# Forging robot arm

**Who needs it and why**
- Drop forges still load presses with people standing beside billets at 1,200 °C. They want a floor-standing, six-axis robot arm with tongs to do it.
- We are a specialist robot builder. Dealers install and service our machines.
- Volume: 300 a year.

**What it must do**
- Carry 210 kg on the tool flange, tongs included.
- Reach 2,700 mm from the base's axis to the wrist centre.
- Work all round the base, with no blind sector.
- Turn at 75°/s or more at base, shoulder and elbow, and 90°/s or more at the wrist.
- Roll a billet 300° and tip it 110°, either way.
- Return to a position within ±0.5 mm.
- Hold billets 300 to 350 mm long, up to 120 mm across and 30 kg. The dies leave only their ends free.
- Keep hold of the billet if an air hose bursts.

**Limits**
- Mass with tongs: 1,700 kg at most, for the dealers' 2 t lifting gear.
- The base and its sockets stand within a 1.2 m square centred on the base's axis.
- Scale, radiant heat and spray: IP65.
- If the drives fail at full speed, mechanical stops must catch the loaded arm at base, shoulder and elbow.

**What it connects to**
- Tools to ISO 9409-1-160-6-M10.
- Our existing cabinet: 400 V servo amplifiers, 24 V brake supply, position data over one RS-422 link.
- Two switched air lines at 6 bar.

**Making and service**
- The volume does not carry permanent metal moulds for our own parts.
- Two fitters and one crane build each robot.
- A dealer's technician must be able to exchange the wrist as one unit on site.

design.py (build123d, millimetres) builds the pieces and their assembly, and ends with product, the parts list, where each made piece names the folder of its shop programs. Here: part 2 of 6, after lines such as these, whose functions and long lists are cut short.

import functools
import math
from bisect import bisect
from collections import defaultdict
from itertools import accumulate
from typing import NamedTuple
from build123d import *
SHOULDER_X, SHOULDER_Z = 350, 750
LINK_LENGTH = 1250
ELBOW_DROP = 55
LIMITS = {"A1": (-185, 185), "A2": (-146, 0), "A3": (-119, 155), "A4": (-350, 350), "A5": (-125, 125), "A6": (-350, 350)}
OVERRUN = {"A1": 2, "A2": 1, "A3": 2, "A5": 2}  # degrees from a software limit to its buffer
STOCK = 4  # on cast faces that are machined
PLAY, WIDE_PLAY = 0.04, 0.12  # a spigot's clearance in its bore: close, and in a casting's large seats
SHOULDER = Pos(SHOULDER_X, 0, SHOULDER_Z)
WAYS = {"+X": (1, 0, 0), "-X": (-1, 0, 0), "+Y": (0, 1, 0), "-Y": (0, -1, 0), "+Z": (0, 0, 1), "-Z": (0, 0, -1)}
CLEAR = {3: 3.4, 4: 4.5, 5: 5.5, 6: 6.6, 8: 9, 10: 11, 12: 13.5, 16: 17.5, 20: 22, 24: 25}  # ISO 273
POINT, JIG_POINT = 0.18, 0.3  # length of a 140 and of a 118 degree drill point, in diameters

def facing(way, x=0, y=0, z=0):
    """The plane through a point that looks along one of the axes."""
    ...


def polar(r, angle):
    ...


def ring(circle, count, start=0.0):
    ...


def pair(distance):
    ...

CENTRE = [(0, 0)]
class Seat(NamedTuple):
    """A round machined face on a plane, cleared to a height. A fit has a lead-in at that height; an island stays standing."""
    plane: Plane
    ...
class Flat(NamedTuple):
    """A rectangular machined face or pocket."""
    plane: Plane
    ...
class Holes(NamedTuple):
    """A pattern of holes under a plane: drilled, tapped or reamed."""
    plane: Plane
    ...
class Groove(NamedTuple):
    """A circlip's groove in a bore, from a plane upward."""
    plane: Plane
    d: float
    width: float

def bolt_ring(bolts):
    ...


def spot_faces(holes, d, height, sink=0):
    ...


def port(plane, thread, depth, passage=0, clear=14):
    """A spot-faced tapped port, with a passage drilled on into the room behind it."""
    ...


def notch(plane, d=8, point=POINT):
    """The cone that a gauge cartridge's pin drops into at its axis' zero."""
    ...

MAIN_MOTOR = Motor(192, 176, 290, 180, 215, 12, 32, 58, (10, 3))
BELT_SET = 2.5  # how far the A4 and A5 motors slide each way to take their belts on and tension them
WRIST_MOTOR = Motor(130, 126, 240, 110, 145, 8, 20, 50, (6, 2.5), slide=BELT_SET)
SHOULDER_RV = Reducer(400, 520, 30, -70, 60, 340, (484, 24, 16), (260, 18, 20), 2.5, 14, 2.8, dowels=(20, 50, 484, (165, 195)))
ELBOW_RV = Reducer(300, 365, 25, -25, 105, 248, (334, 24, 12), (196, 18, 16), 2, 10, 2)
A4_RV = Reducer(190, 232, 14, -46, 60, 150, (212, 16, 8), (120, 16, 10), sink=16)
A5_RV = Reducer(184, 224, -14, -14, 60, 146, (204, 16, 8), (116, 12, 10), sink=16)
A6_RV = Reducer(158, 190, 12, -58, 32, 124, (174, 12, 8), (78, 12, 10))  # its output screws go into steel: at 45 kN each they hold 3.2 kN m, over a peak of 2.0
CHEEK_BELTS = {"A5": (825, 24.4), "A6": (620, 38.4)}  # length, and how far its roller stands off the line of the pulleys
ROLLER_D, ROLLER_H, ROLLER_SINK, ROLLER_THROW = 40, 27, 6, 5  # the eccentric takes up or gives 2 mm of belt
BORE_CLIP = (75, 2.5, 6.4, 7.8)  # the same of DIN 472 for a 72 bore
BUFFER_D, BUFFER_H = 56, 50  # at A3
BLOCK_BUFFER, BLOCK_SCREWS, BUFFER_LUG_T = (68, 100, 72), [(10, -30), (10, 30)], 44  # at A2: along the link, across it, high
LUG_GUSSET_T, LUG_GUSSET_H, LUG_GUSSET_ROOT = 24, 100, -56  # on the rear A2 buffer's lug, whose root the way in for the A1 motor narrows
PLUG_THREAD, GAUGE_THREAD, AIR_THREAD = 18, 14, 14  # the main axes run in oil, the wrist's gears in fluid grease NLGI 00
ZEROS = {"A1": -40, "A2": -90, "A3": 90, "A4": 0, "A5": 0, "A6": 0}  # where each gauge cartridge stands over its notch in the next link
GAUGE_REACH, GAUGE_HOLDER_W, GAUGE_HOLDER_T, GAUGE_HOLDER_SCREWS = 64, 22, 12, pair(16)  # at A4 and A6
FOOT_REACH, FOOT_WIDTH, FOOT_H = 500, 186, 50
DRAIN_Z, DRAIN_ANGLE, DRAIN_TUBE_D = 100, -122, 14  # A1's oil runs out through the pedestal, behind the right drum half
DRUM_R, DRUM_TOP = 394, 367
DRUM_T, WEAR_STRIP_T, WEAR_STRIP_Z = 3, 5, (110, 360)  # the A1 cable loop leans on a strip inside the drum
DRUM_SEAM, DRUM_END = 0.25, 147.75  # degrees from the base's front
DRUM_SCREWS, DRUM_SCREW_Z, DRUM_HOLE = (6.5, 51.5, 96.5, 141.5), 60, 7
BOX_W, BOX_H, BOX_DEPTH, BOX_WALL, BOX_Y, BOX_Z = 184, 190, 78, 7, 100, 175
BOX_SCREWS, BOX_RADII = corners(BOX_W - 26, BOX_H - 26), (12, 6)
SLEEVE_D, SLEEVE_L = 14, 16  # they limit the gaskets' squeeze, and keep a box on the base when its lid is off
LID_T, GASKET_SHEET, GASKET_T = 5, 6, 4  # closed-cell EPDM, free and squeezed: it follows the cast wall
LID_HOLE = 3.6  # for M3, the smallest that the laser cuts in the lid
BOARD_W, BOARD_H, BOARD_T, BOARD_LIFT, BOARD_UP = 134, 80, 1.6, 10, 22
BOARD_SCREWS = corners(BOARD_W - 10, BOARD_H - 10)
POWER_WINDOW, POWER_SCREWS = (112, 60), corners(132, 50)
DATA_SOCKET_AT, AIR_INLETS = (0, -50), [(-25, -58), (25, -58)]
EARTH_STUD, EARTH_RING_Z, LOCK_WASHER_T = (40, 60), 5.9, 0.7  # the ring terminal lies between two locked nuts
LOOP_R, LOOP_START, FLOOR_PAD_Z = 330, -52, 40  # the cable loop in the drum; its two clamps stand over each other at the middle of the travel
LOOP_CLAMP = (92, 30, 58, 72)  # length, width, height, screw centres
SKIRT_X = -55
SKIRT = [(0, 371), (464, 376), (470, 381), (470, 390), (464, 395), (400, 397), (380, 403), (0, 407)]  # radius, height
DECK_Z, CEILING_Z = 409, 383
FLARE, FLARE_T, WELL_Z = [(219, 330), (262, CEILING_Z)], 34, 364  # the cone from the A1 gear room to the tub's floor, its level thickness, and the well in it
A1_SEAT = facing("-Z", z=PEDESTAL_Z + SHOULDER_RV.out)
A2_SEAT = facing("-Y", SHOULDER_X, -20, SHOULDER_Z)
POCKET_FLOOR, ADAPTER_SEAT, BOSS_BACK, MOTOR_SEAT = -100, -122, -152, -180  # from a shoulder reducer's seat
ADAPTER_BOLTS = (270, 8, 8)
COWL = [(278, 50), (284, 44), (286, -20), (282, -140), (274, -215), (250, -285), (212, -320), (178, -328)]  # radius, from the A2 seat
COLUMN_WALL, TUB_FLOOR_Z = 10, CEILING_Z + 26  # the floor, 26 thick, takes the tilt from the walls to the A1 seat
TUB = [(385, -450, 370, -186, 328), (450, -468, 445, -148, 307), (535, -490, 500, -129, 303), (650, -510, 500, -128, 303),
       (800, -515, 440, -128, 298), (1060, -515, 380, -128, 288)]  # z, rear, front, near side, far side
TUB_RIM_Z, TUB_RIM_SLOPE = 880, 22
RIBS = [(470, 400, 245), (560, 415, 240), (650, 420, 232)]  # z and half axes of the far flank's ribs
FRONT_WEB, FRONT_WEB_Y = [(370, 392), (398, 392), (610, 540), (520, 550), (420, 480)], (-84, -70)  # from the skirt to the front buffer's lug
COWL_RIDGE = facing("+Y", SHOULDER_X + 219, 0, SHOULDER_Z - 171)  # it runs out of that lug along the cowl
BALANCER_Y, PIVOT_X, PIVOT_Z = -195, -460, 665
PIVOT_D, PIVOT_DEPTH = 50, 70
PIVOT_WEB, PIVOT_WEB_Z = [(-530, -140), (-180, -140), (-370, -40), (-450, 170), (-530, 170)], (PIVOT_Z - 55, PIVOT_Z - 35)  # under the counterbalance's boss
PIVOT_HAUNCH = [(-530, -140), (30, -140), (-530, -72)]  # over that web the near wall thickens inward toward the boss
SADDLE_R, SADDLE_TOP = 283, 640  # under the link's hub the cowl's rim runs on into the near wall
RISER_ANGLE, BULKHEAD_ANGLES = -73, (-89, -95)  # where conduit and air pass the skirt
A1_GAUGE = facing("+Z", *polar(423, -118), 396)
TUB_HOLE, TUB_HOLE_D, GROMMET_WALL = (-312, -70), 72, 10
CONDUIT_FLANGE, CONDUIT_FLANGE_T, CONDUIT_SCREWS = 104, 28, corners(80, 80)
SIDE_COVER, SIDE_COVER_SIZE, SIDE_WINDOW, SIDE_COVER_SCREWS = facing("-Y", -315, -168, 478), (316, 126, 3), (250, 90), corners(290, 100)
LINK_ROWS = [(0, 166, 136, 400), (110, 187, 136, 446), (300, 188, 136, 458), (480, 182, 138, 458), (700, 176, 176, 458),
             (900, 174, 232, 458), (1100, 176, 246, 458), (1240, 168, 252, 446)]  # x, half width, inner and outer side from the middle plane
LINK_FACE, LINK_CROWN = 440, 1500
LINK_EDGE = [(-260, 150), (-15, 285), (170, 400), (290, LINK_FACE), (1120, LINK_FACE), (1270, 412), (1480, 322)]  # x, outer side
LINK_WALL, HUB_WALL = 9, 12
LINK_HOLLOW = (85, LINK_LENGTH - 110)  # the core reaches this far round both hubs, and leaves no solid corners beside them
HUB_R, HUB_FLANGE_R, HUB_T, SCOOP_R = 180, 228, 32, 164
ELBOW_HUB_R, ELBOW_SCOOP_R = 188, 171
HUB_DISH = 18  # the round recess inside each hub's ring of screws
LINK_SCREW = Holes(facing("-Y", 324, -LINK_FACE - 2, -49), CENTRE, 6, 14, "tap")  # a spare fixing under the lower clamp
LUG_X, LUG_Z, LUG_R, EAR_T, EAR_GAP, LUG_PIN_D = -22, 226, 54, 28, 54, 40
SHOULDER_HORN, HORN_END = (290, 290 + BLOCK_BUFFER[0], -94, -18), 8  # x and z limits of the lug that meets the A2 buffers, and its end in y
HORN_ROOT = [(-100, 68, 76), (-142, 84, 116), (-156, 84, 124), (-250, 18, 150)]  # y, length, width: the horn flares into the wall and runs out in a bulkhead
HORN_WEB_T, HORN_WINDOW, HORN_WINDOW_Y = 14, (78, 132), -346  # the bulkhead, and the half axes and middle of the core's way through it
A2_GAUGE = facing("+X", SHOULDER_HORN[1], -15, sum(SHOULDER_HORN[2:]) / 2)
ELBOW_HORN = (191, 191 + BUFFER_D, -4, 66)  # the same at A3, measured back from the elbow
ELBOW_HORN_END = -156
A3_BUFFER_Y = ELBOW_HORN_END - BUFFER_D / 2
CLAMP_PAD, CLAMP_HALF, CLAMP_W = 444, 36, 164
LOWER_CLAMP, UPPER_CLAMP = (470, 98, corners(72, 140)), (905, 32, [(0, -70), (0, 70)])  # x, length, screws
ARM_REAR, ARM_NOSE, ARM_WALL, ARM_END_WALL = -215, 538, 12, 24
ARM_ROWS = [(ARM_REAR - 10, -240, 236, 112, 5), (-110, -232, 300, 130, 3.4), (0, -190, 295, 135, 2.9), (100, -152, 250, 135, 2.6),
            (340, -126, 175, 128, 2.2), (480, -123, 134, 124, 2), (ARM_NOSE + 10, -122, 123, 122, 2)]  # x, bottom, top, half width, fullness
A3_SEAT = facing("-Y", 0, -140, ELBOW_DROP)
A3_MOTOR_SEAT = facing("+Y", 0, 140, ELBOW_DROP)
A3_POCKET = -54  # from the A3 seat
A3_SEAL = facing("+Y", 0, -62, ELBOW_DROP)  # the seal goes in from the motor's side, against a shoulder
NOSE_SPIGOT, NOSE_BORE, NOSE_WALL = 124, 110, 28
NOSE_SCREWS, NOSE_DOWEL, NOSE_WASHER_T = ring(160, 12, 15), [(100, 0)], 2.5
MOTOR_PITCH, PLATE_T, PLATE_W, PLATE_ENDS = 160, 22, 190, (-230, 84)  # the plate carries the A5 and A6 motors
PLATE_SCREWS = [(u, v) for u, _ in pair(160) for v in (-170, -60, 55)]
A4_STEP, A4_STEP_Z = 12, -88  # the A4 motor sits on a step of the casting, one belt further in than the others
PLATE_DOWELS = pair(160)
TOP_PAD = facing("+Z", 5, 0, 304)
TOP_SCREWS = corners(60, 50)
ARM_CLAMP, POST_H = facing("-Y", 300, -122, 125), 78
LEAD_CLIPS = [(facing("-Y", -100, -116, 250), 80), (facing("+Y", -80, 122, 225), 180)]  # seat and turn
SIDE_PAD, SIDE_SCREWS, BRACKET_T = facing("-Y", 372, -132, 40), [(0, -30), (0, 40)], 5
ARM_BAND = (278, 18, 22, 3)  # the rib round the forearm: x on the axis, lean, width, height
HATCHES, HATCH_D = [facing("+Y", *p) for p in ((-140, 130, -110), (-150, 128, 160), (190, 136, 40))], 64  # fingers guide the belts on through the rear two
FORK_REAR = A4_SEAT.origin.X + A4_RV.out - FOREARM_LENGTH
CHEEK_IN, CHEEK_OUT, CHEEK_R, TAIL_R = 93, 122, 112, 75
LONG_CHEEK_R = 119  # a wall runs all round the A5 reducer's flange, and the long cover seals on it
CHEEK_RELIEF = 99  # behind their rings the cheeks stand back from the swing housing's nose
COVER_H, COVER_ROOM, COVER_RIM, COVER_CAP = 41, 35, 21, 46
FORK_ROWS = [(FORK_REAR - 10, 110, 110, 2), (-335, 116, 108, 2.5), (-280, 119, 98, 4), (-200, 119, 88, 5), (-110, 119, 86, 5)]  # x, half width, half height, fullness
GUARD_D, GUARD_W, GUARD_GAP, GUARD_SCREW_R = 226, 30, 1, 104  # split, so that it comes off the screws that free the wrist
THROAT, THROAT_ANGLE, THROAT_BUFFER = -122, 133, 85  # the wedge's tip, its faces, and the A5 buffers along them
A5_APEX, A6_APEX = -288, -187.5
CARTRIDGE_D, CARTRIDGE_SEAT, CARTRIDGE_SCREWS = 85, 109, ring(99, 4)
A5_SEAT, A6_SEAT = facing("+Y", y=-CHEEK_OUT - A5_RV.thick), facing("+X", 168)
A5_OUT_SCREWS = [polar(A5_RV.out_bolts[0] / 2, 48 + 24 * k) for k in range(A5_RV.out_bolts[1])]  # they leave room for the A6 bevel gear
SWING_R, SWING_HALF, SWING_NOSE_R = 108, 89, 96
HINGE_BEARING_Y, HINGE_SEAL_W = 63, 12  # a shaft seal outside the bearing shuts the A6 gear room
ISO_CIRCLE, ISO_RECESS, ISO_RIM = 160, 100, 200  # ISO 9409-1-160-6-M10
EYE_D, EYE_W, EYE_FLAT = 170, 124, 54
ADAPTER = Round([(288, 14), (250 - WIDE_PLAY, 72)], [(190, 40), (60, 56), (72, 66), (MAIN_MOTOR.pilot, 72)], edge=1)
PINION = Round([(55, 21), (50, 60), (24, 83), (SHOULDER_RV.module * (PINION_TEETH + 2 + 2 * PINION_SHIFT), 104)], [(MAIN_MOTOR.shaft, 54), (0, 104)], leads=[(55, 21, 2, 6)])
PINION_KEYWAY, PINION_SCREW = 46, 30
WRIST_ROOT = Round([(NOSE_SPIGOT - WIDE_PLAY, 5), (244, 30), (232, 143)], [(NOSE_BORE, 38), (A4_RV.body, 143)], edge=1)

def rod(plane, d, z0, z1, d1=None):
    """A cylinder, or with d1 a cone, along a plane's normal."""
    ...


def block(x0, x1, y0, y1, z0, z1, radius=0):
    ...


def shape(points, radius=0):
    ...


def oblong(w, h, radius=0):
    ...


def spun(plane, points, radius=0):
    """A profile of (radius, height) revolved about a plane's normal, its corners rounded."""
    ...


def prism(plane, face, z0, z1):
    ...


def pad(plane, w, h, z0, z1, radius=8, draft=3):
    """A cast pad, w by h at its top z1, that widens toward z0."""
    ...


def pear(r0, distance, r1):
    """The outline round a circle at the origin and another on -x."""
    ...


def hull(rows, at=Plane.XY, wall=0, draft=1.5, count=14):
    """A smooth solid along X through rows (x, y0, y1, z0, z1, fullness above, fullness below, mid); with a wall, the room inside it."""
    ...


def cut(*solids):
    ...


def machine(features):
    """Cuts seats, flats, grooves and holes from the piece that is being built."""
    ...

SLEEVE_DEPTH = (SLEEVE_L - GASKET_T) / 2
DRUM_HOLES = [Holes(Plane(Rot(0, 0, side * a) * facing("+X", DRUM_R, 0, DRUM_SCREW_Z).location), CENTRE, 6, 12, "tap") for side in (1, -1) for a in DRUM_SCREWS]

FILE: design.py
def make_drum_half():
    with BuildPart() as drum:
        with BuildSketch(Plane.XZ.rotated((0, 0, DRUM_SEAM))):
            with Locations((DRUM_R, FOOT_H)):
                Rectangle(DRUM_T, DRUM_TOP - FOOT_H, align=Align.MIN)
        revolve(axis=Axis.Z, revolution_arc=DRUM_END - DRUM_SEAM)
        cut(*[rod(hole.plane, DRUM_HOLE, -5, 5) for hole in DRUM_HOLES[:len(DRUM_SCREWS)]])
    return drum.part


BOX_CUTS = [Flat(facing("-Z"), BOX_W + 60, BOX_H + 60, 8), Flat(facing("+Z", z=BOX_DEPTH), BOX_W + 60, BOX_H + 60, 8),
            Holes(facing("+Z", z=BOX_DEPTH), BOX_SCREWS, CLEAR[8], BOX_DEPTH + 1), Holes(facing("-Z"), BOX_SCREWS, SLEEVE_D, SLEEVE_DEPTH, point=JIG_POINT),
            Holes(facing("+Z", z=BOX_DEPTH), BOX_SCREWS, SLEEVE_D, 2 * SLEEVE_DEPTH, point=JIG_POINT)]


def box_corners(inset=0):
    """The room in a connector box, between its four screw bosses."""
    x, y, boss = BOX_W / 2 - BOX_WALL - inset, BOX_H / 2 - BOX_WALL - inset, 16
    quarter = [(x, y - boss), (x - boss, y - boss), (x - boss, y)]
    half = quarter + [(-u, v) for u, v in quarter[::-1]]
    return half + [(-u, -v) for u, v in half]


def box_opening(inset=0):
    return shape(box_corners(inset), BOX_RADII[1])


def box_body():
    with BuildPart() as body:
        add(pad(Plane.XY, BOX_W, BOX_H, -2.5, BOX_DEPTH + 2.5, BOX_RADII[0], 1.2))
        loft([Pos(0, 0, -3) * box_opening(2.5), Pos(0, 0, BOX_DEPTH + 3) * box_opening()], ruled=True, mode=Mode.SUBTRACT)
    return body.part


def make_connector_box():
    with BuildPart() as box:
        add(box_body())
        machine(BOX_CUTS)
    return box.part


def lid_outline():
    with BuildSketch() as outline:
        RectangleRounded(BOX_W, BOX_H, BOX_RADII[0])
        with Locations(*BOX_SCREWS):
            Circle(CLEAR[8] / 2, mode=Mode.SUBTRACT)
    return outline.sketch


def make_box_gasket():
    with BuildPart() as gasket:
        extrude(lid_outline(), GASKET_SHEET)
        cut(prism(Plane.XY, box_opening(), 0, GASKET_SHEET), *[rod(facing("+Z", *p), SLEEVE_D, 0, GASKET_SHEET) for p in BOX_SCREWS])
    return gasket.part


def make_motor_box_lid():
    with BuildPart() as lid:
        extrude(lid_outline(), LID_T)
        with BuildSketch():
            RectangleRounded(*POWER_WINDOW, 3)
            with Locations(*AIR_INLETS):
                Circle(AIR_THREAD / 2 + 0.25)
            with Locations(*POWER_SCREWS):
                Circle(CLEAR[5] / 2)
            with Locations(EARTH_STUD):
                Circle(CLEAR[6] / 2)
        extrude(amount=LID_T, mode=Mode.SUBTRACT)
    return lid.part


def make_data_box_lid():
    with BuildPart() as lid:
        extrude(lid_outline(), LID_T)
        with BuildSketch():
            with Locations(DATA_SOCKET_AT):
                Circle(10.25)
                with GridLocations(24, 24, 2, 2):
                    Circle(LID_HOLE / 2)
            with Locations(*[(u, v + BOARD_UP) for u, v in BOARD_SCREWS]):
                Circle(LID_HOLE / 2)
        extrude(amount=LID_T, mode=Mode.SUBTRACT)
    return lid.part


DATA_NETS = ("+24V", "TX_P", "RX_P", "GND", "TX_N", "RX_N")


def resolver_nets(axis):
    """Four twisted pairs: excitation, sine, cosine and winding sensor; then the screen."""
    return "EXCITE", "GND", f"SIN{axis}_P", f"SIN{axis}_N", f"COS{axis}_P", f"COS{axis}_N", f"TEMP{axis}", "GND", "GND"


def make_resolver_board():
    with BuildPart() as board:
        with BuildSketch():
            Rectangle(BOARD_W, BOARD_H)
            with Locations(*BOARD_SCREWS):
                Circle(1.6, mode=Mode.SUBTRACT)
        extrude(amount=BOARD_T)
    return board.part


# ================================================================ column
TUB_PLANE = Plane((0, 0, 0), x_dir=(0, 0, 1), z_dir=(0, 1, 0))
TUB_ROWS = [(*row, 2.6, 5, 0) for row in TUB]
PIVOT_FACE = facing("-Y", PIVOT_X, BALANCER_Y + EYE_W / 2 + 0.2, PIVOT_Z)
A2_BUFFERS = [Plane(SHOULDER * Rot(0, limit + way * OVERRUN["A2"], 0)
                    * facing("+Z" if way > 0 else "-Z", sum(SHOULDER_HORN[:2]) / 2, HORN_END - BLOCK_BUFFER[1] / 2, side - way * BLOCK_BUFFER[2]).location)
              for limit, way, side in zip(LIMITS["A2"], (-1, 1), SHOULDER_HORN[:1:-1])]
RISER = Plane(Rot(0, 0, RISER_ANGLE) * Pos(LOOP_R, 0, DECK_Z))
HANGER = Plane(Rot(0, 0, LOOP_START) * facing("-Z", LOOP_R, 0, CEILING_Z - 4).location)
SKIRT_CLIP = Plane(Rot(0, 0, -112) * facing("-Z", 352, 0, CEILING_Z - 8).location * Rot(0, 0, 180))
BULKHEADS = [facing("+Z", *polar(358, a), DECK_Z - 8) for a in BULKHEAD_ANGLES]
UNDER_BULKHEADS = [facing("-Z", p.origin.X, p.origin.Y, CEILING_Z - 6) for p in BULKHEADS]
A2_NOTCH = Plane(SHOULDER * Rot(0, ZEROS["A2"] - math.degrees(math.asin(A2_GAUGE.origin.Z / 282.5)), 0) * facing("+X", 285.5, A2_GAUGE.origin.Y).location)
# Filler and vent of A1 lie in the roof of its gear room, so that the oil covers the input gears; then the filler of A2
FILLERS = [*[facing("+Z", *polar(156, a), A1_SEAT.origin.Z - BOSS_BACK - 3) for a in (90, 135)], facing("+Y", SHOULDER_X, A2_SEAT.origin.Y - BOSS_BACK, SHOULDER_Z + 156)]
A2_DRAIN = facing("+Y", SHOULDER_X, 118, SHOULDER_Z - 198)  # at the bottom of the gear room; its tube leads out through the cowl
COWL_BOSS = facing("+Y", SHOULDER_X, A2_SEAT.origin.Y - COWL[-1][1] + 2, SHOULDER_Z + 198)


def reducer_cuts(seat):
    """What a shoulder reducer and its motor adapter need of the column."""
    rv = SHOULDER_RV
    return [Seat(seat, rv.flange + 6, 54), Seat(seat.offset(-43), rv.body, 43, True), Holes(seat, bolt_ring(rv.case_bolts), 16, 28, "tap"),
            Seat(seat.offset(ADAPTER_SEAT), 300, 30), Seat(seat.offset(BOSS_BACK - 6), 250, ADAPTER_SEAT - BOSS_BACK + 6, True),
            Holes(seat.offset(ADAPTER_SEAT), bolt_ring(ADAPTER_BOLTS), 8, 18, "tap")]


COLUMN_CUTS = [
    Seat(A1_SEAT, 560, 12), *reducer_cuts(A1_SEAT)[1:], *reducer_cuts(A2_SEAT),
    Seat(PIVOT_FACE, 110, 12), Seat(PIVOT_FACE.offset(-PIVOT_DEPTH), PIVOT_D, PIVOT_DEPTH, True), Holes(PIVOT_FACE.offset(-PIVOT_DEPTH), CENTRE, 16, 32, "tap"),
    Seat(RISER, 160, 10), Seat(RISER.offset(-38), 70, 38, True), Holes(RISER, CONDUIT_SCREWS, 8, 16, "tap"),
    Seat(HANGER, 104, 8), Holes(HANGER, pair(LOOP_CLAMP[3]), 8, 14, "tap"), Holes(SKIRT_CLIP, CENTRE, 8, 19, "tap"),
    *[f for p in BULKHEADS for f in (Seat(p, 30, 12), Holes(p, CENTRE, AIR_THREAD, 32, "tap"))],
    *[Seat(p, 30, 8) for p in UNDER_BULKHEADS], *port(A1_GAUGE, GAUGE_THREAD, 11), notch(A2_NOTCH, 14, JIG_POINT), Holes(SIDE_COVER, SIDE_COVER_SCREWS, 6, 20, "tap"),
    *[Holes(p, BLOCK_SCREWS, CLEAR[8], BUFFER_LUG_T + 1) for p in A2_BUFFERS], *[f for p in FILLERS for f in (Holes(p, CENTRE, PLUG_THREAD, 20, "tap"), Holes(p, CENTRE, 8, 56))],
    Holes(A2_DRAIN.offset(COWL_BOSS.origin.Y - A2_DRAIN.origin.Y), CENTRE, DRAIN_TUBE_D + 2, 28), Holes(A2_DRAIN, CENTRE, DRAIN_TUBE_D, 13, "tap"), Holes(A2_DRAIN, CENTRE, 10, 46),
    Holes(COWL_BOSS, CENTRE, 12, 24, "tap")]


def above_rim(lift):
    """All that lies over the tub's rim, which falls toward the rear and toward the link."""
    plane = Plane(Pos(0, 0, TUB_RIM_Z + lift) * Rot(0, -TUB_RIM_SLOPE, 0) * Plane.YZ.location)
    return prism(plane, shape([(-300, -170), (0, 0), (400, -18), (400, 700), (-300, 700)]), -900, 900)


def cowl():
    rim, *crown = [Vector(r, 0, z) for r, z in COWL]
    ends = [crown[-1], Vector(0, 0, crown[-1].Z), Vector(0, 0, rim.Z), rim, crown[0]]
    outline = Wire([Edge.make_spline(crown[:2], [Vector(0.05, 0, -1), Vector(0.022, 0, -1)]), Edge.make_spline(crown[1:], [Vector(-0.025, 0, -1), Vector(-1, 0, -0.1)]),
                    *[Edge.make_line(a, b) for a, b in zip(ends, ends[1:])]])
    return A2_SEAT.location * Rot(0, 0, 40) * Solid.revolve(Face(outline), 360, Axis.Z)


def turntable_boss():
    return spun(A1_SEAT, [(0, STOCK), (264, STOCK), (264, -36), (226, -44), (219, -52), (219, -114), (166, BOSS_BACK + 3), (0, BOSS_BACK)])


def flare(wall=0, bottom=FLARE[0][1], top=CEILING_Z + 2):
    """The cone under the tub's floor."""
    (r0, z0), (r1, z1) = FLARE
    return spun(Plane.XY, [(0, bottom), *[(r0 - wall + (r1 - r0) * (z - z0) / (z1 - z0), z) for z in (bottom, top)], (0, top)])


def pivot_boss():
    return rod(PIVOT_FACE, 100, -PIVOT_DEPTH - 46, STOCK)


def saddle():
    return rod(A2_SEAT, 2 * SADDLE_R, 40, 140) & block(0, 700, -200, 0, TUB_FLOOR_Z, SADDLE_TOP)


def buffer_lugs():
    """The shelves of the A2 buffers. Each has a gusset to the cowl: the rear one on top, beside its buffer, the front one underneath."""
    edge, t, near, far = BLOCK_BUFFER[0] / 2 + 4, -BUFFER_LUG_T, 54, 86
    outlines = [(edge, 0), (edge, t), (-90, t), (-90, 0)], [(edge, 0), (edge, t), (-6, t), (-195, 2 * t + 10), (-195, 0)]
    rear, front = [prism(Plane.XZ, shape(points, 4), *span) for points, span in zip(outlines, ((-near, far), (-far, near)))]
    gusset = prism(Plane.XZ, shape([(edge - 4, -4), (LUG_GUSSET_ROOT, -4), (LUG_GUSSET_ROOT, LUG_GUSSET_H)]), far - LUG_GUSSET_T, far)
    return [seat.location * lug for seat, lug in zip(A2_BUFFERS, (rear + gusset, front))]


def skirt_room():
    """The recess under the skirt, less the pads of the hanger, the clip and the air unions."""
    with BuildPart() as room:
        add(spun(facing("+Z", SKIRT_X), [(0, 340), (452, 340), (450, CEILING_Z - 5), (445, CEILING_Z), (0, CEILING_Z)]))
        cut(flare(), pad(HANGER, 92, 32, -12, STOCK), rod(SKIRT_CLIP, 34, -12, 0, 28), *[rod(p, 46, -12, 5, 40) for p in UNDER_BULKHEADS])
    return room.part


def reducer_room(seat, mouth):
    return spun(seat, [(0, mouth[-1][1]), *mouth[::-1], (196, -38), (204, -44), (204, POCKET_FLOOR + 6), (198, POCKET_FLOOR),
                       (168, ADAPTER_SEAT + STOCK), (121, ADAPTER_SEAT + STOCK), (121, BOSS_BACK - 20), (0, BOSS_BACK - 20)])


@functools.cache
def column_body():
    with BuildPart() as body:
        add(hull(TUB_ROWS, TUB_PLANE))
        cut(above_rim(0))
        for z, long, wide in RIBS:
            lens = [Pos(-70, 115, z + dz) * Wire([Edge.make_ellipse(long - inset, wide - inset)]) for dz, inset in ((-17, 90), (-7, 5), (0, 0), (7, 5), (17, 90))]
            add(Solid.make_loft(lens, ruled=True) & block(-600, 600, 20, 600, 0, 1000))
        add(cowl())
        add(spun(facing("+Z", SKIRT_X), SKIRT))
        add(turntable_boss())
        add(flare())
        add(pivot_boss())
        add(pad(facing("-Y", SIDE_COVER.origin.X, 0, 469), 340, 156, 0, -SIDE_COVER.origin.Y, 14, 2))  # the square shoulder under the counterbalance
        add(pad(RISER, CONDUIT_FLANGE, CONDUIT_FLANGE, -18, 3, 12, 20))
        add(buffer_lugs())
        add(prism(Plane.XZ, shape(FRONT_WEB), -FRONT_WEB_Y[1], -FRONT_WEB_Y[0]))
        add(rod(COWL_RIDGE, 44, 30, 190, 2))
        add(rod(COWL_BOSS, 40, -16, 0, 32))
    return body.part


@functools.cache
def column_room():
    with BuildPart() as room:
        add(hull(TUB_ROWS, TUB_PLANE, COLUMN_WALL))
        add(block(-470, -160, -153, 0, 412, 534, 10))
        cut(above_rim(70), block(-600, 600, -400, 400, 300, CEILING_Z + GROMMET_WALL))
        cut(block(TUB_HOLE[0] + 57, 600, -400, 400, 300, TUB_FLOOR_Z))
        add(flare(FLARE_T, WELL_Z, TUB_FLOOR_Z + 2) - block(-600, 600, -400, -150, CEILING_Z + 8, 500))
        add(rod(facing("-X", z=WELL_Z + 8), 20, 200, 270))  # water runs out of the well here
        cut(prism(Plane.XY, shape(PIVOT_WEB), *PIVOT_WEB_Z) + prism(Plane.XY, shape(PIVOT_HAUNCH), PIVOT_WEB_Z[0], TUB[-1][0]))
        for kept in (saddle(), cowl(), turntable_boss(), pivot_boss(), buffer_lugs()[0]):
            cut(kept)
        add(block(-99, 93, -99, 99, 420, 822, 8))  # the way in for the A1 motor
        add(rod(facing("+Z", *TUB_HOLE), TUB_HOLE_D, CEILING_Z - 30, CEILING_Z + 40))  # cable way from the drum
        add(skirt_room())
        add(pad(SIDE_COVER, *SIDE_WINDOW, -24, 30, 20, 2))  # hand hole to the cables
        add(rod(PIVOT_FACE, PIVOT_D - 2 * STOCK, STOCK - PIVOT_DEPTH, 50))
        add(block(30, 150, 135, 235, 670, 830, 25))  # cable window to the A2 motor
        add(spun(A2_SEAT, [(0, BOSS_BACK), (166, BOSS_BACK), (219, -114), (222, -50), (228, -44), (262, -44), (275, -52), (271, -140), (263, -213), (241, -279), (207, -310), (172, -317),
                           (168, -400), (0, -400)]) - rod(A2_DRAIN, 46, -46, 0, 34))
        add(reducer_room(A1_SEAT, [(196, 60), (0.1, 66)]))
        add(reducer_room(A2_SEAT, [(196, STOCK), (259, STOCK), (260, 45), (266, 49), (262, 190)]))
    return room.part


def side_cover_outline():
    with BuildSketch() as outline:
        RectangleRounded(*SIDE_COVER_SIZE[:2], 10)
        with Locations(*SIDE_COVER_SCREWS):
            Circle(CLEAR[6] / 2, mode=Mode.SUBTRACT)
    return outline.sketch


def make_column():
    with BuildPart() as column:
        add(column_body())
        cut(column_room())
        machine(COLUMN_CUTS)
    return column.part


# ================================================================ link arm
SIDEWAYS = Plane((0, 0, 0), x_dir=(1, 0, 0), z_dir=(0, -1, 0))
LINK_HULL = [(x, -half, half, inner, outer, 2.5, 3.2, (inner + outer) / 2) for x, half, inner, outer in LINK_ROWS]
LINK_FOOT = facing("+Y", y=A2_SEAT.origin.Y - SHOULDER_RV.out)
LINK_HEAD = facing("+Y", LINK_LENGTH, A3_SEAT.origin.Y - ELBOW_RV.out)
LINK_BOLTS = [Holes(facing("-Y", face.origin.X, face.origin.Y - HUB_T), bolt_ring(rv.out_bolts), CLEAR[rv.out_bolts[2]], HUB_T + 1)
              for face, rv in ((LINK_FOOT, SHOULDER_RV), (LINK_HEAD, ELBOW_RV))]
LUG_FACE = facing("-Y", LUG_X, BALANCER_Y - EAR_GAP / 2 - EAR_T, LUG_Z)
LUG_BACK = facing("+Y", LUG_X, BALANCER_Y + EAR_GAP / 2 + EAR_T, LUG_Z)
CLAMP_HOLES = [Holes(facing("-Y", x, -CLAMP_PAD), screws, 8, 20, "tap") for x, _, screws in (LOWER_CLAMP, UPPER_CLAMP)]
LINK_WINDOWS = [(facing("-X", HUB_R - 12, -260), 140), (facing("+X", LINK_LENGTH - ELBOW_HUB_R + 4, -345), 96)]  # where the core leaves the hollow
LINK_PLUG = LINK_BOLTS[0].plane.offset(2)
A3_GAUGE = facing("-Y", LINK_LENGTH, -270, -143)  # over the end of the reducer's case
LINK_CUTS = [
    *[f for face, rv, bolts, r in zip((LINK_FOOT, LINK_HEAD), (SHOULDER_RV, ELBOW_RV), LINK_BOLTS, (HUB_FLANGE_R, ELBOW_HUB_R))
      for f in (Seat(face.offset(5), 2 * r + 6, 14), Seat(face, rv.carrier, 5, True), Seat(bolts.plane, rv.out_bolts[0] + 31, 12, island=rv.out_bolts[0] - 42), bolts)],
    *port(LINK_PLUG, PLUG_THREAD, 16, HUB_T + 3), *port(A3_GAUGE, GAUGE_THREAD, 11, 32), *port(A2_GAUGE, GAUGE_THREAD, 11, BLOCK_BUFFER[0] + 2)[1:], LINK_SCREW,
    Seat(LUG_FACE, 72, 12), Seat(LUG_FACE.offset(-2 * EAR_T - EAR_GAP - 2), LUG_PIN_D, 2 * EAR_T + EAR_GAP + 2, True),
    *[f for holes, (_, length, _) in zip(CLAMP_HOLES, (LOWER_CLAMP, UPPER_CLAMP)) for f in (Flat(holes.plane, length + 70, CLAMP_W + 70, 10), holes)]]


def beyond_link_face(inset=0):
    """All that lies outside the link's crowned outer face and its two sloping ends."""
    edge = [(LINK_CROWN + side - LINK_FACE - inset, x) for x, side in LINK_EDGE]
    face = shape([*edge, (LINK_CROWN + 200, edge[-1][1]), (LINK_CROWN + 200, edge[0][1])])
    face = face.fillet_2d(250, [v for v in face.vertices() if edge[0][1] < v.Y < edge[-1][1]])
    axis = Plane((0, LINK_CROWN - LINK_FACE, 0), x_dir=(0, -1, 0), z_dir=(1, 0, 0))
    return axis.location * Rot(0, 0, -15) * Solid.revolve(Plane.XZ * face, 30, Axis.Z)


def shoulder_horn():
    x0, x1, z0, z1 = SHOULDER_HORN
    rows = [(HORN_END, x1 - x0, z1 - z0), *HORN_ROOT]
    return Solid.make_loft([facing("-Y", (x0 + x1) / 2, y, (z0 + z1) / 2) * oblong(length, width, 6).outer_wire() for y, length, width in rows], ruled=True)


def horn_bulkhead():
    """It leads the horn's moment into all four walls."""
    with BuildPart() as web:
        with BuildSketch(Plane.YZ.offset(sum(SHOULDER_HORN[:2]) / 2)):
            with Locations((HORN_WINDOW_Y, 0)):
                Rectangle(500, 500)
                Ellipse(*HORN_WINDOW, mode=Mode.SUBTRACT)
        extrude(amount=HORN_WEB_T / 2, both=True)
        add(rod(LINK_SCREW.plane, 20, -26, 0, 26))
    return web.part


def elbow_horn_root():
    """A wedge from under the horn to the hub's wall."""
    _, far, z0, z1 = ELBOW_HORN
    return prism(Plane.XY, shape([(LINK_LENGTH - x, y) for x, y in ((far + 30, -240), (ELBOW_SCOOP_R, -240), (ELBOW_SCOOP_R, -294), (ELBOW_HUB_R + 10, -294))]), z0 - 6, z1 + 6)


@functools.cache
def link_body():
    foot, head = -LINK_FOOT.origin.Y, -LINK_HEAD.origin.Y
    with BuildPart() as body:
        add(hull(LINK_HULL, SIDEWAYS, draft=0))
        add(spun(SIDEWAYS.rotated((0, -128, 0)), [(0, foot - 8), (HUB_FLANGE_R, foot - 8), (HUB_FLANGE_R, foot + 22), (HUB_R + 16, foot + 36), (HUB_R, foot + 52), (HUB_R, 470), (0, 470)]))
        add(spun(facing("-Y", LINK_LENGTH), [(0, head - 8), (ELBOW_HUB_R, head - 8), (ELBOW_HUB_R, 470), (0, 470)]))
        cut(beyond_link_face())
        with BuildSketch(SIDEWAYS.offset(-LUG_BACK.origin.Y), SIDEWAYS.offset(-LUG_FACE.origin.Y - EAR_T)):  # the two ears of the counterbalance lug
            with Locations((LUG_X, LUG_Z)):
                Circle(LUG_R)
            shoulders = [(LUG_X + u, LUG_Z + v) for u, v in (polar(LUG_R, 64), polar(LUG_R, 155))]
            Polygon(*shoulders, (-134, 104), (0, 60), (250, 60), (250, 153), align=None)
        extrude(amount=EAR_T)
        add(shoulder_horn())
        add(rod(LINK_SCREW.plane, 24, -8, 0, 18))
        x0, x1, z0, z1 = ELBOW_HORN
        add(block(LINK_LENGTH - x1, LINK_LENGTH - x0, -280, ELBOW_HORN_END, z0, z1, 3))
        for x, length, _ in (LOWER_CLAMP, UPPER_CLAMP):
            add(pad(facing("-Y", x), length, CLAMP_W, 400, CLAMP_PAD + 3))
        add(prism(SIDEWAYS, shape([(-132, -150), (-118, -196), (-84, -208), (-70, -150)], 5), foot + 10, foot + 56))  # the lug under the hub
    return body.part

@functools.cache
def link_room():
    with BuildPart() as room:
        add(hull(LINK_HULL, SIDEWAYS, LINK_WALL, draft=0))
        cut(beyond_link_face(LINK_WALL))
        cut(block(-50, LINK_HOLLOW[0], -500, 0, -300, 300), block(LINK_HOLLOW[1], LINK_LENGTH + 50, -500, 0, -300, 300))
        cut(*[rod(facing("-Y", x), 2 * (r + HUB_WALL), 0, 500) for x, r in ((0, SCOOP_R), (LINK_LENGTH, ELBOW_SCOOP_R))])
        cut(*[rod(plane, d + 2 * LINK_WALL, 0, 40) for plane, d in LINK_WINDOWS])  # the core plugs' seats
        cut(*[rod(Plane(holes.plane.location * Pos(u, v)), 26, -34, 0, 34) for holes in CLAMP_HOLES for u, v in holes.points])
        for kept in (horn_bulkhead(), shoulder_horn(), elbow_horn_root()):
            cut(kept)
        for bolts, r, rv in zip(LINK_BOLTS, (SCOOP_R, ELBOW_SCOOP_R), (SHOULDER_RV, ELBOW_RV)):
            out, dish = 500 + bolts.plane.origin.Y, rv.out_bolts[0] / 2 - 25
            middle = [(0, STOCK), (20, STOCK), (26, -HUB_DISH)] if rv is SHOULDER_RV else [(0, -HUB_DISH)]  # the shoulder's has a boss for the oil plug
            add(spun(bolts.plane, [*middle, (dish - 8, -HUB_DISH), (dish, STOCK), (r - 5, STOCK), (r, STOCK + 5), (r, out), (0, out + 25)]))
        add([rod(plane, d, -54, 74) for plane, d in LINK_WINDOWS])
    return room.part


def make_link_arm():
    with BuildPart() as link:
        add(link_body())
        cut(link_room())
        machine(LINK_CUTS)
    return link.part


# ================================================================ forearm
ARM_HULL = [(x, low, high, -half, half, n, n, 0) for x, low, high, half, n in ARM_ROWS]
ARM_BACK, ARM_FRONT = facing("-X", ARM_REAR), facing("+X", ARM_NOSE)
A4_MOTOR_SEAT = Plane(ARM_BACK.location * Pos(0, MOTOR_PITCH, -A4_STEP))
A3_BUFFERS = [Plane(Pos(0, 0, ELBOW_DROP) * Rot(0, -limit - way * OVERRUN["A3"], 0) * facing("+Z" if way > 0 else "-Z", -sum(ELBOW_HORN[:2]) / 2, A3_BUFFER_Y, side - way * BUFFER_H).location)
              for limit, way, side in zip(LIMITS["A3"], (-1, 1), ELBOW_HORN[:1:-1])]
ARM_PLUG = facing("+Z", 0, -98, ELBOW_DROP + 186)
ARM_PLUG_BOSS_D = 46  # inside, it carries the wall round the plug's spot face
ARM_CUTS = [
    Seat(A3_SEAT, ELBOW_RV.flange + 9, 70), Seat(A3_SEAT.offset(-28), ELBOW_RV.body, 28, True), Holes(A3_SEAT, bolt_ring(ELBOW_RV.case_bolts), 12, 28, "tap"),
    Seat(A3_SEAT.offset(A3_POCKET - 26), 40, 32), Seat(A3_SEAL.offset(10), 60, 8), Seat(A3_SEAL, 47, 10, True),
    Seat(A3_MOTOR_SEAT, 280, 10), Seat(A3_MOTOR_SEAT.offset(-6), MAIN_MOTOR.pilot + WIDE_PLAY - PLAY, 6, True), Holes(A3_MOTOR_SEAT, ring(MAIN_MOTOR.circle, 4, 45), 12, 27, "tap"),
    Flat(ARM_BACK, 290, 560, 14), Holes(ARM_BACK, PLATE_SCREWS, 8, 20, "tap"), Holes(ARM_BACK, PLATE_DOWELS, 8, 14, "ream"),
    Flat(facing("-X", ARM_REAR + A4_STEP, 0, A4_STEP_Z - 100), 290, 200, 20), Seat(A4_MOTOR_SEAT.offset(-5), WRIST_MOTOR.pilot + 2 * BELT_SET, 5, True),
    Holes(A4_MOTOR_SEAT, ring(WRIST_MOTOR.circle, 4, 45), 8, 16, "tap"),
    Seat(ARM_FRONT, 280, 14), Seat(ARM_FRONT.offset(-6), NOSE_SPIGOT, 6, True), Holes(ARM_FRONT, NOSE_SCREWS, 12, NOSE_WALL + 4, "tap"), Holes(ARM_FRONT, NOSE_DOWEL, 10, 12, "ream"),
    Flat(TOP_PAD, 150, 150, 10), Holes(TOP_PAD, TOP_SCREWS, 8, 18, "tap"),
    *spot_faces(Holes(ARM_CLAMP, CONDUIT_SCREWS, 8, 0), 26, 14), Holes(ARM_CLAMP, CONDUIT_SCREWS, 8, 17, "tap"),
    *[f for seat, _ in LEAD_CLIPS for f in (Seat(seat, 34, 8), Holes(seat, CENTRE, 8, 19, "tap"))],
    *[Holes(p, CENTRE, 10, 24, "tap") for p in A3_BUFFERS], *port(ARM_PLUG, PLUG_THREAD, 15, 44, 40),
    *[f for p in HATCHES for f in (Seat(p, HATCH_D + 26, 8), Seat(p.offset(-36), HATCH_D, 36, True))], Holes(SIDE_PAD, SIDE_SCREWS, 8, 20, "tap")]


def elbow_bosses():
    return [spun(A3_SEAT, [(0, STOCK), (185, STOCK), (187.5, -70), (42, -70), (36, -91), (0, -91)]), rod(A3_MOTOR_SEAT, 262, -38, STOCK, 256)]


@functools.cache
def forearm_body():
    with BuildPart() as body:
        add(hull(ARM_HULL, SIDEWAYS))
        ends = [(ARM_REAR - 5, 0), (ARM_REAR - 1, 200), (ARM_NOSE + 1, 200), (ARM_NOSE + 5, 0), (ARM_NOSE + 1, -200), (ARM_REAR - 1, -200)]
        add(prism(Plane.XY, shape(ends), -400, 400), mode=Mode.INTERSECT)  # draft on both ends
        loft([facing("-Y", ARM_REAR + A4_STEP - 50 - stock, y, A4_STEP_Z - 100 - stock) * oblong(100, 200) for y, stock in ((-200, 1), (0, 5), (200, 1))], ruled=True, mode=Mode.SUBTRACT)
        x, lean, width, height = ARM_BAND
        band = [Pos(x, y, 0) * Rot(0, -lean, 0) * (SIDEWAYS * oblong(w, 700)).outer_wire() for y, w in ((-150, width), (0, width + 8), (150, width))]
        add(Solid.make_loft(band, ruled=True) & hull(ARM_HULL, SIDEWAYS, -height))
        add(rod(A3_SEAT, 382, -135, STOCK, 372))
        add(rod(A3_MOTOR_SEAT, 276, -100, STOCK, 258))
        add(pad(TOP_PAD, 90, 80, -46, STOCK))
        for u, v in CONDUIT_SCREWS:
            add(rod(Plane(ARM_CLAMP.location * Pos(u, v)), 36, -110, 3, 24))
        add([rod(seat, 40, -60, 3, 28) for seat, _ in LEAD_CLIPS])
        add(pad(Plane(LEAD_CLIPS[0][0].location * Rot(0, 0, 27) * Pos(0, -22)), 10, 44, -30, -2, 4))  # the rib from the clip's boss to the elbow's
        # The block between the two elbow buffers, square behind each seat, and set back beside the conduit's flange
        seats = [[A3_SEAT.to_local_coords(seat.from_local_coords((u * BUFFER_D / 2, 0, z))) for u, z in ((1, 0), (-1, 0), (-1, -24))] for seat in A3_BUFFERS]
        upper, lower = ([(p.X, p.Y) for p in points] for points in seats)
        add(prism(A3_SEAT, shape([*upper, (242, 8), *lower[::-1]]), -130, A3_SEAT.origin.Y - A3_BUFFER_Y + BUFFER_D / 2))
        add(pad(SIDE_PAD, 26, 110, -44, 0, 10))
        add([rod(p, HATCH_D + 24, -40, STOCK, HATCH_D + 18) for p in HATCHES])
    return body.part


@functools.cache
def forearm_room():
    with BuildPart() as room:
        add(hull(ARM_HULL, SIDEWAYS, ARM_WALL))
        add(block(ARM_REAR + ARM_END_WALL + 4, ARM_NOSE - NOSE_WALL, -200, 200, -400, 400), mode=Mode.INTERSECT)
        cut(block(ARM_REAR, ARM_REAR + A4_STEP + ARM_END_WALL, -200, 200, -400, A4_STEP_Z + 24))
        for boss in (*elbow_bosses(), pad(TOP_PAD, 86, 76, -30, 0), rod(ARM_PLUG, ARM_PLUG_BOSS_D, -10, 40), *[rod(seat, 22, -30, 0, 26) for seat, _ in LEAD_CLIPS],
                     *[rod(Plane(ARM_CLAMP.location * Pos(*p)), 20, -30, 0) for p in CONDUIT_SCREWS[::2]]):
            cut(boss)
        with BuildSketch(ARM_BACK.offset(70)):  # the windows for belts, shafts and pulleys
            with Locations((0, -MOTOR_PITCH / 2)):
                RectangleRounded(120, MOTOR_PITCH + 100, 50)
            with Locations((0, MOTOR_PITCH)):
                Circle(45)
        extrude(amount=-110)
        add(rod(ARM_FRONT, NOSE_BORE, -40, 40))
        add(rod(A3_MOTOR_SEAT, 164, -60, 30))
        add([rod(p, HATCH_D - 2 * STOCK, -50, 30) for p in HATCHES])
        add(spun(A3_SEAT, [(0, A3_POCKET), (138, A3_POCKET), (146, A3_POCKET + 8), (146, STOCK), (143, 50), (0, 50)]))
        add(rod(A3_SEAT, 28, -90, 0))
    return room.part


def make_forearm():
    with BuildPart() as forearm:
        add(forearm_body())
        cut(forearm_room())
        machine(ARM_CUTS)
    return forearm.part


PLATE_TOP = facing("+Z", z=PLATE_T)
MOTOR_SEATS = {axis: facing("+Z", 0, y, PLATE_T) for axis, y in (("A5", -MOTOR_PITCH), ("A6", 0))}
PLATE_CUTS = [
    *[f for axis, seat in MOTOR_SEATS.items() for f in (Seat(seat.offset(-5), WRIST_MOTOR.pilot + 2 * BELT_SET * (axis != "A6"), 5, True),
                                                        Seat(seat.offset(-PLATE_T - 0.5), 54 if axis == "A6" else 90, PLATE_T),
                                                        Holes(seat, ring(WRIST_MOTOR.circle, 4, 45), 8, 16, "tap"))],
    Holes(PLATE_TOP, PLATE_SCREWS, CLEAR[8], PLATE_T + 1), Seat(facing("-Z", z=14), 62, 14, True), Holes(facing("-Z"), PLATE_DOWELS, 8, 12, "ream")]


def motor_plate_outline():
    top, bottom = PLATE_ENDS
    with BuildSketch() as outline:
        with Locations((0, top)):
            Rectangle(PLATE_W, bottom - top, align=(Align.CENTER, Align.MIN))
        fillet(outline.vertices().group_by(Axis.Y)[0], 40)
        fillet(outline.vertices().group_by(Axis.Y)[-1], 12)
    return outline.sketch


# ================================================================ wrist housings
CHEEKS = {"A5": (facing("-Y", y=-CHEEK_OUT), -A5_APEX), "A6": (facing("+Y", y=CHEEK_OUT), -A6_APEX)}  # outer face, distance between the belt's pulleys
FORK_BACK = facing("-X", FORK_REAR)
FORK_PLUGS = [facing(way, x, y, side * z) for x, y, z in ((-262, 60, 90), (-213, -58, 86)) for way, side in (("+Z", 1), ("-Z", -1))]  # two for each mitre gear room
A5_BUFFERS = [Plane(Pos(THROAT, 0, 0) * Rot(0, side * THROAT_ANGLE, 0) * facing(way, THROAT_BUFFER).location) for way, side in (("-Z", -1), ("+Z", 1))]
A4_GAUGE_PAD = Plane((-351, 0, -A4_RV.flange / 2 - 3), x_dir=WAYS["-X"], z_dir=WAYS["-Z"])
A5_GAUGE = facing("+Y", 72, CHEEK_OUT - 3)  # under the short cover
RIM_HOLES = [Holes(Plane(Rot(0, -a, 0) * facing("+X", CHEEK_R, (CHEEK_IN + CHEEK_OUT) / 2).location), CENTRE, 6, 14, "tap") for a in (10, 56)]
ROOT_SCREWS = [Holes(facing("+Z", -325, y, z), CENTRE, 6, 14, "tap") for y, z in ((40, 99), (6, 100), (-80, 85))]  # spare fixings on the fork's root
A6_CLIP_GROOVE = Groove(facing("-X", A6_APEX - 52), BORE_CLIP[0], BORE_CLIP[1] + 0.15)  # its circlip takes the A6 drive gear's thrust


def cheek_radius(length):
    return LONG_CHEEK_R if length == -A5_APEX else CHEEK_R


def on_cheek(axis, x, sink=0):
    return Plane(CHEEKS[axis][0].location * Pos(x, 0, -sink))


def cover_screws(length):
    front, tail = CHEEK_R - 10, TAIL_R - 10
    half = [*[polar(front, 22.5 + 45 * k) for k in range(3)], (-length / 2 - 10, (front + tail) / 2 - 1), *[(u - length, v) for u, v in (polar(tail, 98), polar(tail, 152))]]
    return half + [(u, -v) for u, v in half]


def roller_screw(axis):
    """Where a cheek belt's eccentric roller is screwed down."""
    return Plane(CHEEKS[axis][0].location * Pos(-CHEEKS[axis][1] / 2 + ROLLER_THROW, CHEEK_BELTS[axis][1]))


def cartridge_cuts(axis, x, depth):
    seat = on_cheek(axis, x, CHEEK_OUT - CARTRIDGE_SEAT)
    return [Seat(seat, 113, 14), Seat(seat.offset(-depth), CARTRIDGE_D, depth, True), Holes(seat, CARTRIDGE_SCREWS, 5, 10, "tap")]


CARTRIDGES = {"A5 cross": ("A5", A5_APEX), "A6 cross": ("A6", A6_APEX), "A6 hinge": ("A6", 0)}
FLANGE_COVER_SCREWS = [p for p in cover_screws(-A5_APEX) if math.hypot(*p) < CHEEK_R]  # these go into the A5 reducer's flange
A5_CASE_HOLES = Holes(facing("-Y", y=A5_SEAT.origin.Y), bolt_ring(A5_RV.case_bolts), 8, 19, "tap")
FORK_CUTS = [
    Seat(FORK_BACK.offset(4), 260, 10), Seat(FORK_BACK, A4_RV.carrier, 4, True), Seat(FORK_BACK.offset(-18), 90, 18, True), Seat(FORK_BACK.offset(-34), 85, 17),
    Holes(FORK_BACK, bolt_ring(A4_RV.out_bolts), 10, 23, "tap"),
    Seat(facing("-X", A6_APEX - 58), 80, 11), Seat(facing("-X", A6_APEX - 35), 72, 23, True, lead=0), Seat(facing("-X", A6_APEX - 20), 66, 16), A6_CLIP_GROOVE,
    *[f for face, length in CHEEKS.values() for f in (Flat(Plane(face.location * Pos(-130, 0)), 560, 290, 12),
      Holes(face, [p for p in cover_screws(length) if length != -A5_APEX or p not in FLANGE_COVER_SCREWS], 6, 15, "tap"))],
    *[f for axis, x in CARTRIDGES.values() for f in cartridge_cuts(axis, x, 58 if x else 18)],
    *[Holes(roller_screw(axis), CENTRE, 8, 16, "tap") for axis in CHEEKS],
    Seat(A5_CASE_HOLES.plane, A5_RV.flange + 1, 15), Seat(A5_CASE_HOLES.plane.offset(-17), A5_RV.body, 17, True), A5_CASE_HOLES,
    *[f for p, passage in zip(FORK_PLUGS, (0, 0, 70, 70)) for f in port(p, PLUG_THREAD, 24, passage)], *port(A5_GAUGE, GAUGE_THREAD, 11, 28),
    Seat(A4_GAUGE_PAD, 60, 8), Holes(A4_GAUGE_PAD, GAUGE_HOLDER_SCREWS, 6, 15, "tap"), *[Holes(p, CENTRE, 8, 12, "tap") for p in A5_BUFFERS], *RIM_HOLES,
    *[f for holes in ROOT_SCREWS for f in (*spot_faces(holes, 18, 14), holes)]]


@functools.cache
def fork_body():
    with BuildPart() as body:
        add(hull([(x, -w, w, -h, h, n, n, 0) for x, w, h, n in FORK_ROWS], count=10))
        for face, length in CHEEKS.values():
            add(prism(face, Face(pear(cheek_radius(length), length, TAIL_R)), CHEEK_IN - CHEEK_OUT - 6, 7))
        add(pad(A4_GAUGE_PAD, 32, GAUGE_HOLDER_W + 2, -18, 3, 4))
        loft([Pos(0, 0, z) * oblong(2 * (4 + stock - FORK_REAR), 2 * (CHEEK_OUT + stock)) for z, stock in ((-130, 2), (0, 5), (130, 2))], ruled=True, mode=Mode.INTERSECT)  # draft on the three faces
    return body.part


def fork_gap():
    """The room between the cheeks, and the A5 reducer's bore; the wedge of the throat lets the swing housing reach its buffers."""
    back = 140 / math.tan(math.radians(THROAT_ANGLE))
    outline = shape([(THROAT, 0), (THROAT + back, -140), (140, -140), (146, 0), (140, 140), (THROAT + back, 140)], 12)
    with BuildPart() as gap:
        add(prism(SIDEWAYS, outline, -CHEEK_RELIEF, CHEEK_RELIEF))
        cut(*[rod(facing(way), 2 * CHEEK_R + 4, CHEEK_IN, CHEEK_OUT) for way in ("+Y", "-Y")])
        add(rod(SIDEWAYS, A5_RV.body - 2 * STOCK, 0, CHEEK_OUT - 12))
    return gap.part


@functools.cache
def fork_room():
    with BuildPart() as room:
        add(block(-332.5, -250, -54, 92, -72, 72, 22))
        add(block(A6_APEX - 28.5, A6_APEX + 34.5, -100, 54, -38, 38, 22))
        add(spun(FORK_BACK, [(0, -40), (38, -40), (38, 60), (0, 66)]))
        add(rod(facing("+X"), 58, -260, A6_APEX - 17.5))
        add(spun(on_cheek("A5", A5_APEX), [(0, -106), (44, -106), (44, -74), (38, -66), (38, 50), (0, 56)]))
        add(spun(on_cheek("A6", A6_APEX), [(0, -67), (38, -67), (38, 50), (0, 56)]))
        add(rod(on_cheek("A6", A6_APEX), 67, -105, -60))
    return room.part


def make_wrist_fork():
    with BuildPart() as fork:
        add(fork_body())
        cut(fork_gap())
        cut(fork_room())
        machine(FORK_CUTS)
    return fork.part


GUARD_SCREW = Holes(facing("+Y", GUARD_SCREW_R, 10, GUARD_W / 2), CENTRE, CLEAR[5], 11)
GUARD_CUTS = [Seat(facing("+Y", GUARD_SCREW_R + 4, 24, GUARD_W / 2), 20, 45), *spot_faces(GUARD_SCREW, 10, 15), GUARD_SCREW,
              Holes(facing("-Y", -GUARD_SCREW_R, GUARD_GAP / 2, GUARD_W / 2), CENTRE, 5, 12, "tap")]


def guard_half_outline():
    with BuildSketch() as outline:
        Circle(GUARD_D / 2)
        Circle(A4_RV.body / 2, mode=Mode.SUBTRACT)
        with Locations((0, GUARD_GAP / 2)):
            Rectangle(GUARD_D, GUARD_D, align=(Align.CENTER, Align.MIN), mode=Mode.INTERSECT)
    return outline.sketch


COVER_PLUG = Plane(Pos(-266, 78, 17) * Rot(0, 0, 7) * facing("+Y").location)  # a look at the belt


def cover_cuts(length):
    holes = Holes(facing("+Z", z=COVER_H - 9), cover_screws(length), CLEAR[6], COVER_H - 8)
    return [Flat(facing("-Z", -130), 560, 290, 8), *spot_faces(holes, 11, 16), holes] + [Holes(COVER_PLUG, CENTRE, PLUG_THREAD, 28, "tap")] * (length == -A5_APEX)


def cover_loft(length, radius, *layers):
    return Solid.make_loft([Pos(0, 0, z) * pear(radius - inset, length, TAIL_R - inset) for z, inset in layers], ruled=True)


def cover_room(length):
    return cover_loft(length, CHEEK_R, (-25, COVER_RIM + 1), (-3, COVER_RIM - 1), (COVER_ROOM - 3, COVER_RIM + 1), (COVER_ROOM, COVER_RIM + 4))


def cover_body(length):
    with BuildPart() as body:
        add(cover_loft(length, cheek_radius(length), (-3, 0), (COVER_H, 2)))
        fillet(body.edges().group_by(Axis.Z)[-1], 9)
        add(rod(Plane.XY, 180, COVER_H - 1, COVER_CAP, 170))
    return body.part


def make_cheek_cover(length):
    with BuildPart() as cover:
        add(cover_body(length))
        cut(cover_room(length))
        machine(cover_cuts(length))
    return cover.part


def make_long_cheek_cover():
    return make_cheek_cover(-A5_APEX)


def make_short_cheek_cover():
    return make_cheek_cover(-A6_APEX)


SWING_DRIVEN = facing("-Y", y=A5_SEAT.origin.Y + A5_RV.out)
SWING_PLUG = facing("+Z", 0, 20, SWING_R - 5)
A5_NOTCH = facing("+Y", A5_GAUGE.origin.X, SWING_HALF)
A6_GAUGE_PAD = facing("+Y", 152, ISO_RIM / 2 + 3)
SWING_CUTS = [
    Seat(facing("-Y", y=-SWING_HALF), 2 * SWING_R + 24, 10), Seat(SWING_DRIVEN.offset(4), A5_RV.body + 4, 40), Seat(SWING_DRIVEN, A5_RV.carrier, 4, True),
    Holes(SWING_DRIVEN, A5_OUT_SCREWS, 10, 25, "tap"), notch(A5_NOTCH), Seat(A6_GAUGE_PAD, 60, 8), Holes(A6_GAUGE_PAD, GAUGE_HOLDER_SCREWS, 6, 15, "tap"),
    Seat(facing("+Y", y=SWING_HALF), 2 * SWING_R + 24, 10), Seat(facing("+Y", y=HINGE_BEARING_Y), 110, SWING_HALF - HINGE_BEARING_Y, True), Seat(facing("+Y", y=54), 102, 10),
    Seat(A6_SEAT, 230, 10), Seat(A6_SEAT.offset(-62), A6_RV.body, 62, True), Holes(A6_SEAT, bolt_ring(A6_RV.case_bolts), 8, 20, "tap"),
    *port(SWING_PLUG, PLUG_THREAD, 20)]


def swing_body():
    with BuildPart() as body:
        side, nose = SWING_HALF + 5, A6_SEAT.origin.X + 5
        add(spun(SIDEWAYS, [(0, -side), (SWING_R - 10, -side), (SWING_R, 10 - side), (SWING_R, side - 17), (SWING_R - 17, side), (0, side)]))
        loft([Pos(0, 0, z) * oblong(2 * nose, 2 * (side - inset)) for z, inset in ((-110, 3), (0, 0.5), (110, 3))], ruled=True, mode=Mode.INTERSECT)  # draft on both faces
        add(spun(Plane.YZ, [(0, 0), (SWING_HALF - 3, 0), (SWING_NOSE_R - 2, SWING_R + 6), (SWING_NOSE_R, nose - 2), (0, nose + 4)]))
        loft([Pos(A6_GAUGE_PAD.origin.X + 1, A6_GAUGE_PAD.origin.Y - 8, z) * oblong(32 + grow, 22 + grow) for z, grow in ((-12, 0), (0, 1), (12, 0))], ruled=True)
    return body.part


def swing_room():
    with BuildPart() as room:
        add(spun(facing("+Y"), [(0, -12), (80, -12), (90, -2), (90, 48), (80, 58), (46, 58), (46, 140), (0, 146)]))
        add(spun(Plane.YZ, [(0, 0), (35, 0), (35, 109), (73, 109), (75, 111), (75, 220), (0, 226)]))
    return room.part


def swing_pocket():
    return spun(SWING_DRIVEN, [(0, 8), (86, 8), (90, 12), (90, 100), (0, 108)])


def make_swing_housing():
    with BuildPart() as housing:
        add(swing_body())
        cut(swing_room(), swing_pocket())
        machine(SWING_CUTS)
    return housing.part


# ================================================================ drive parts
ADAPTER_HOLES = [Holes(facing("-Z"), bolt_ring(ADAPTER_BOLTS), CLEAR[8], 15), Holes(facing("+Z", z=ADAPTER.outside[-1][1]), ring(MAIN_MOTOR.circle, 4, 45), 12, 27, "tap"),
                 Holes(facing("+Y", 0, 125, ADAPTER.inside[2][1] + 0.5), CENTRE, 5, 40, point=JIG_POINT)]  # oil that passes the seal weeps out here, and stays out of the motor
PINION_HOLES = [Holes(facing("-X", -PINION.outside[1][0] / 2, 0, PINION_SCREW), CENTRE, 6, 12, "tap")]
NOSE_BOLTS = Holes(facing("+Z", z=WRIST_ROOT.inside[0][1]), NOSE_SCREWS, CLEAR[12], WRIST_ROOT.inside[0][1])
ROOT_HOLES = [NOSE_BOLTS, Holes(facing("-Z", z=5), NOSE_DOWEL, 10, 13, "ream", JIG_POINT), Holes(facing("+Z", z=WRIST_ROOT.outside[-1][1]), bolt_ring(A4_RV.case_bolts), 8, 21, "tap")]
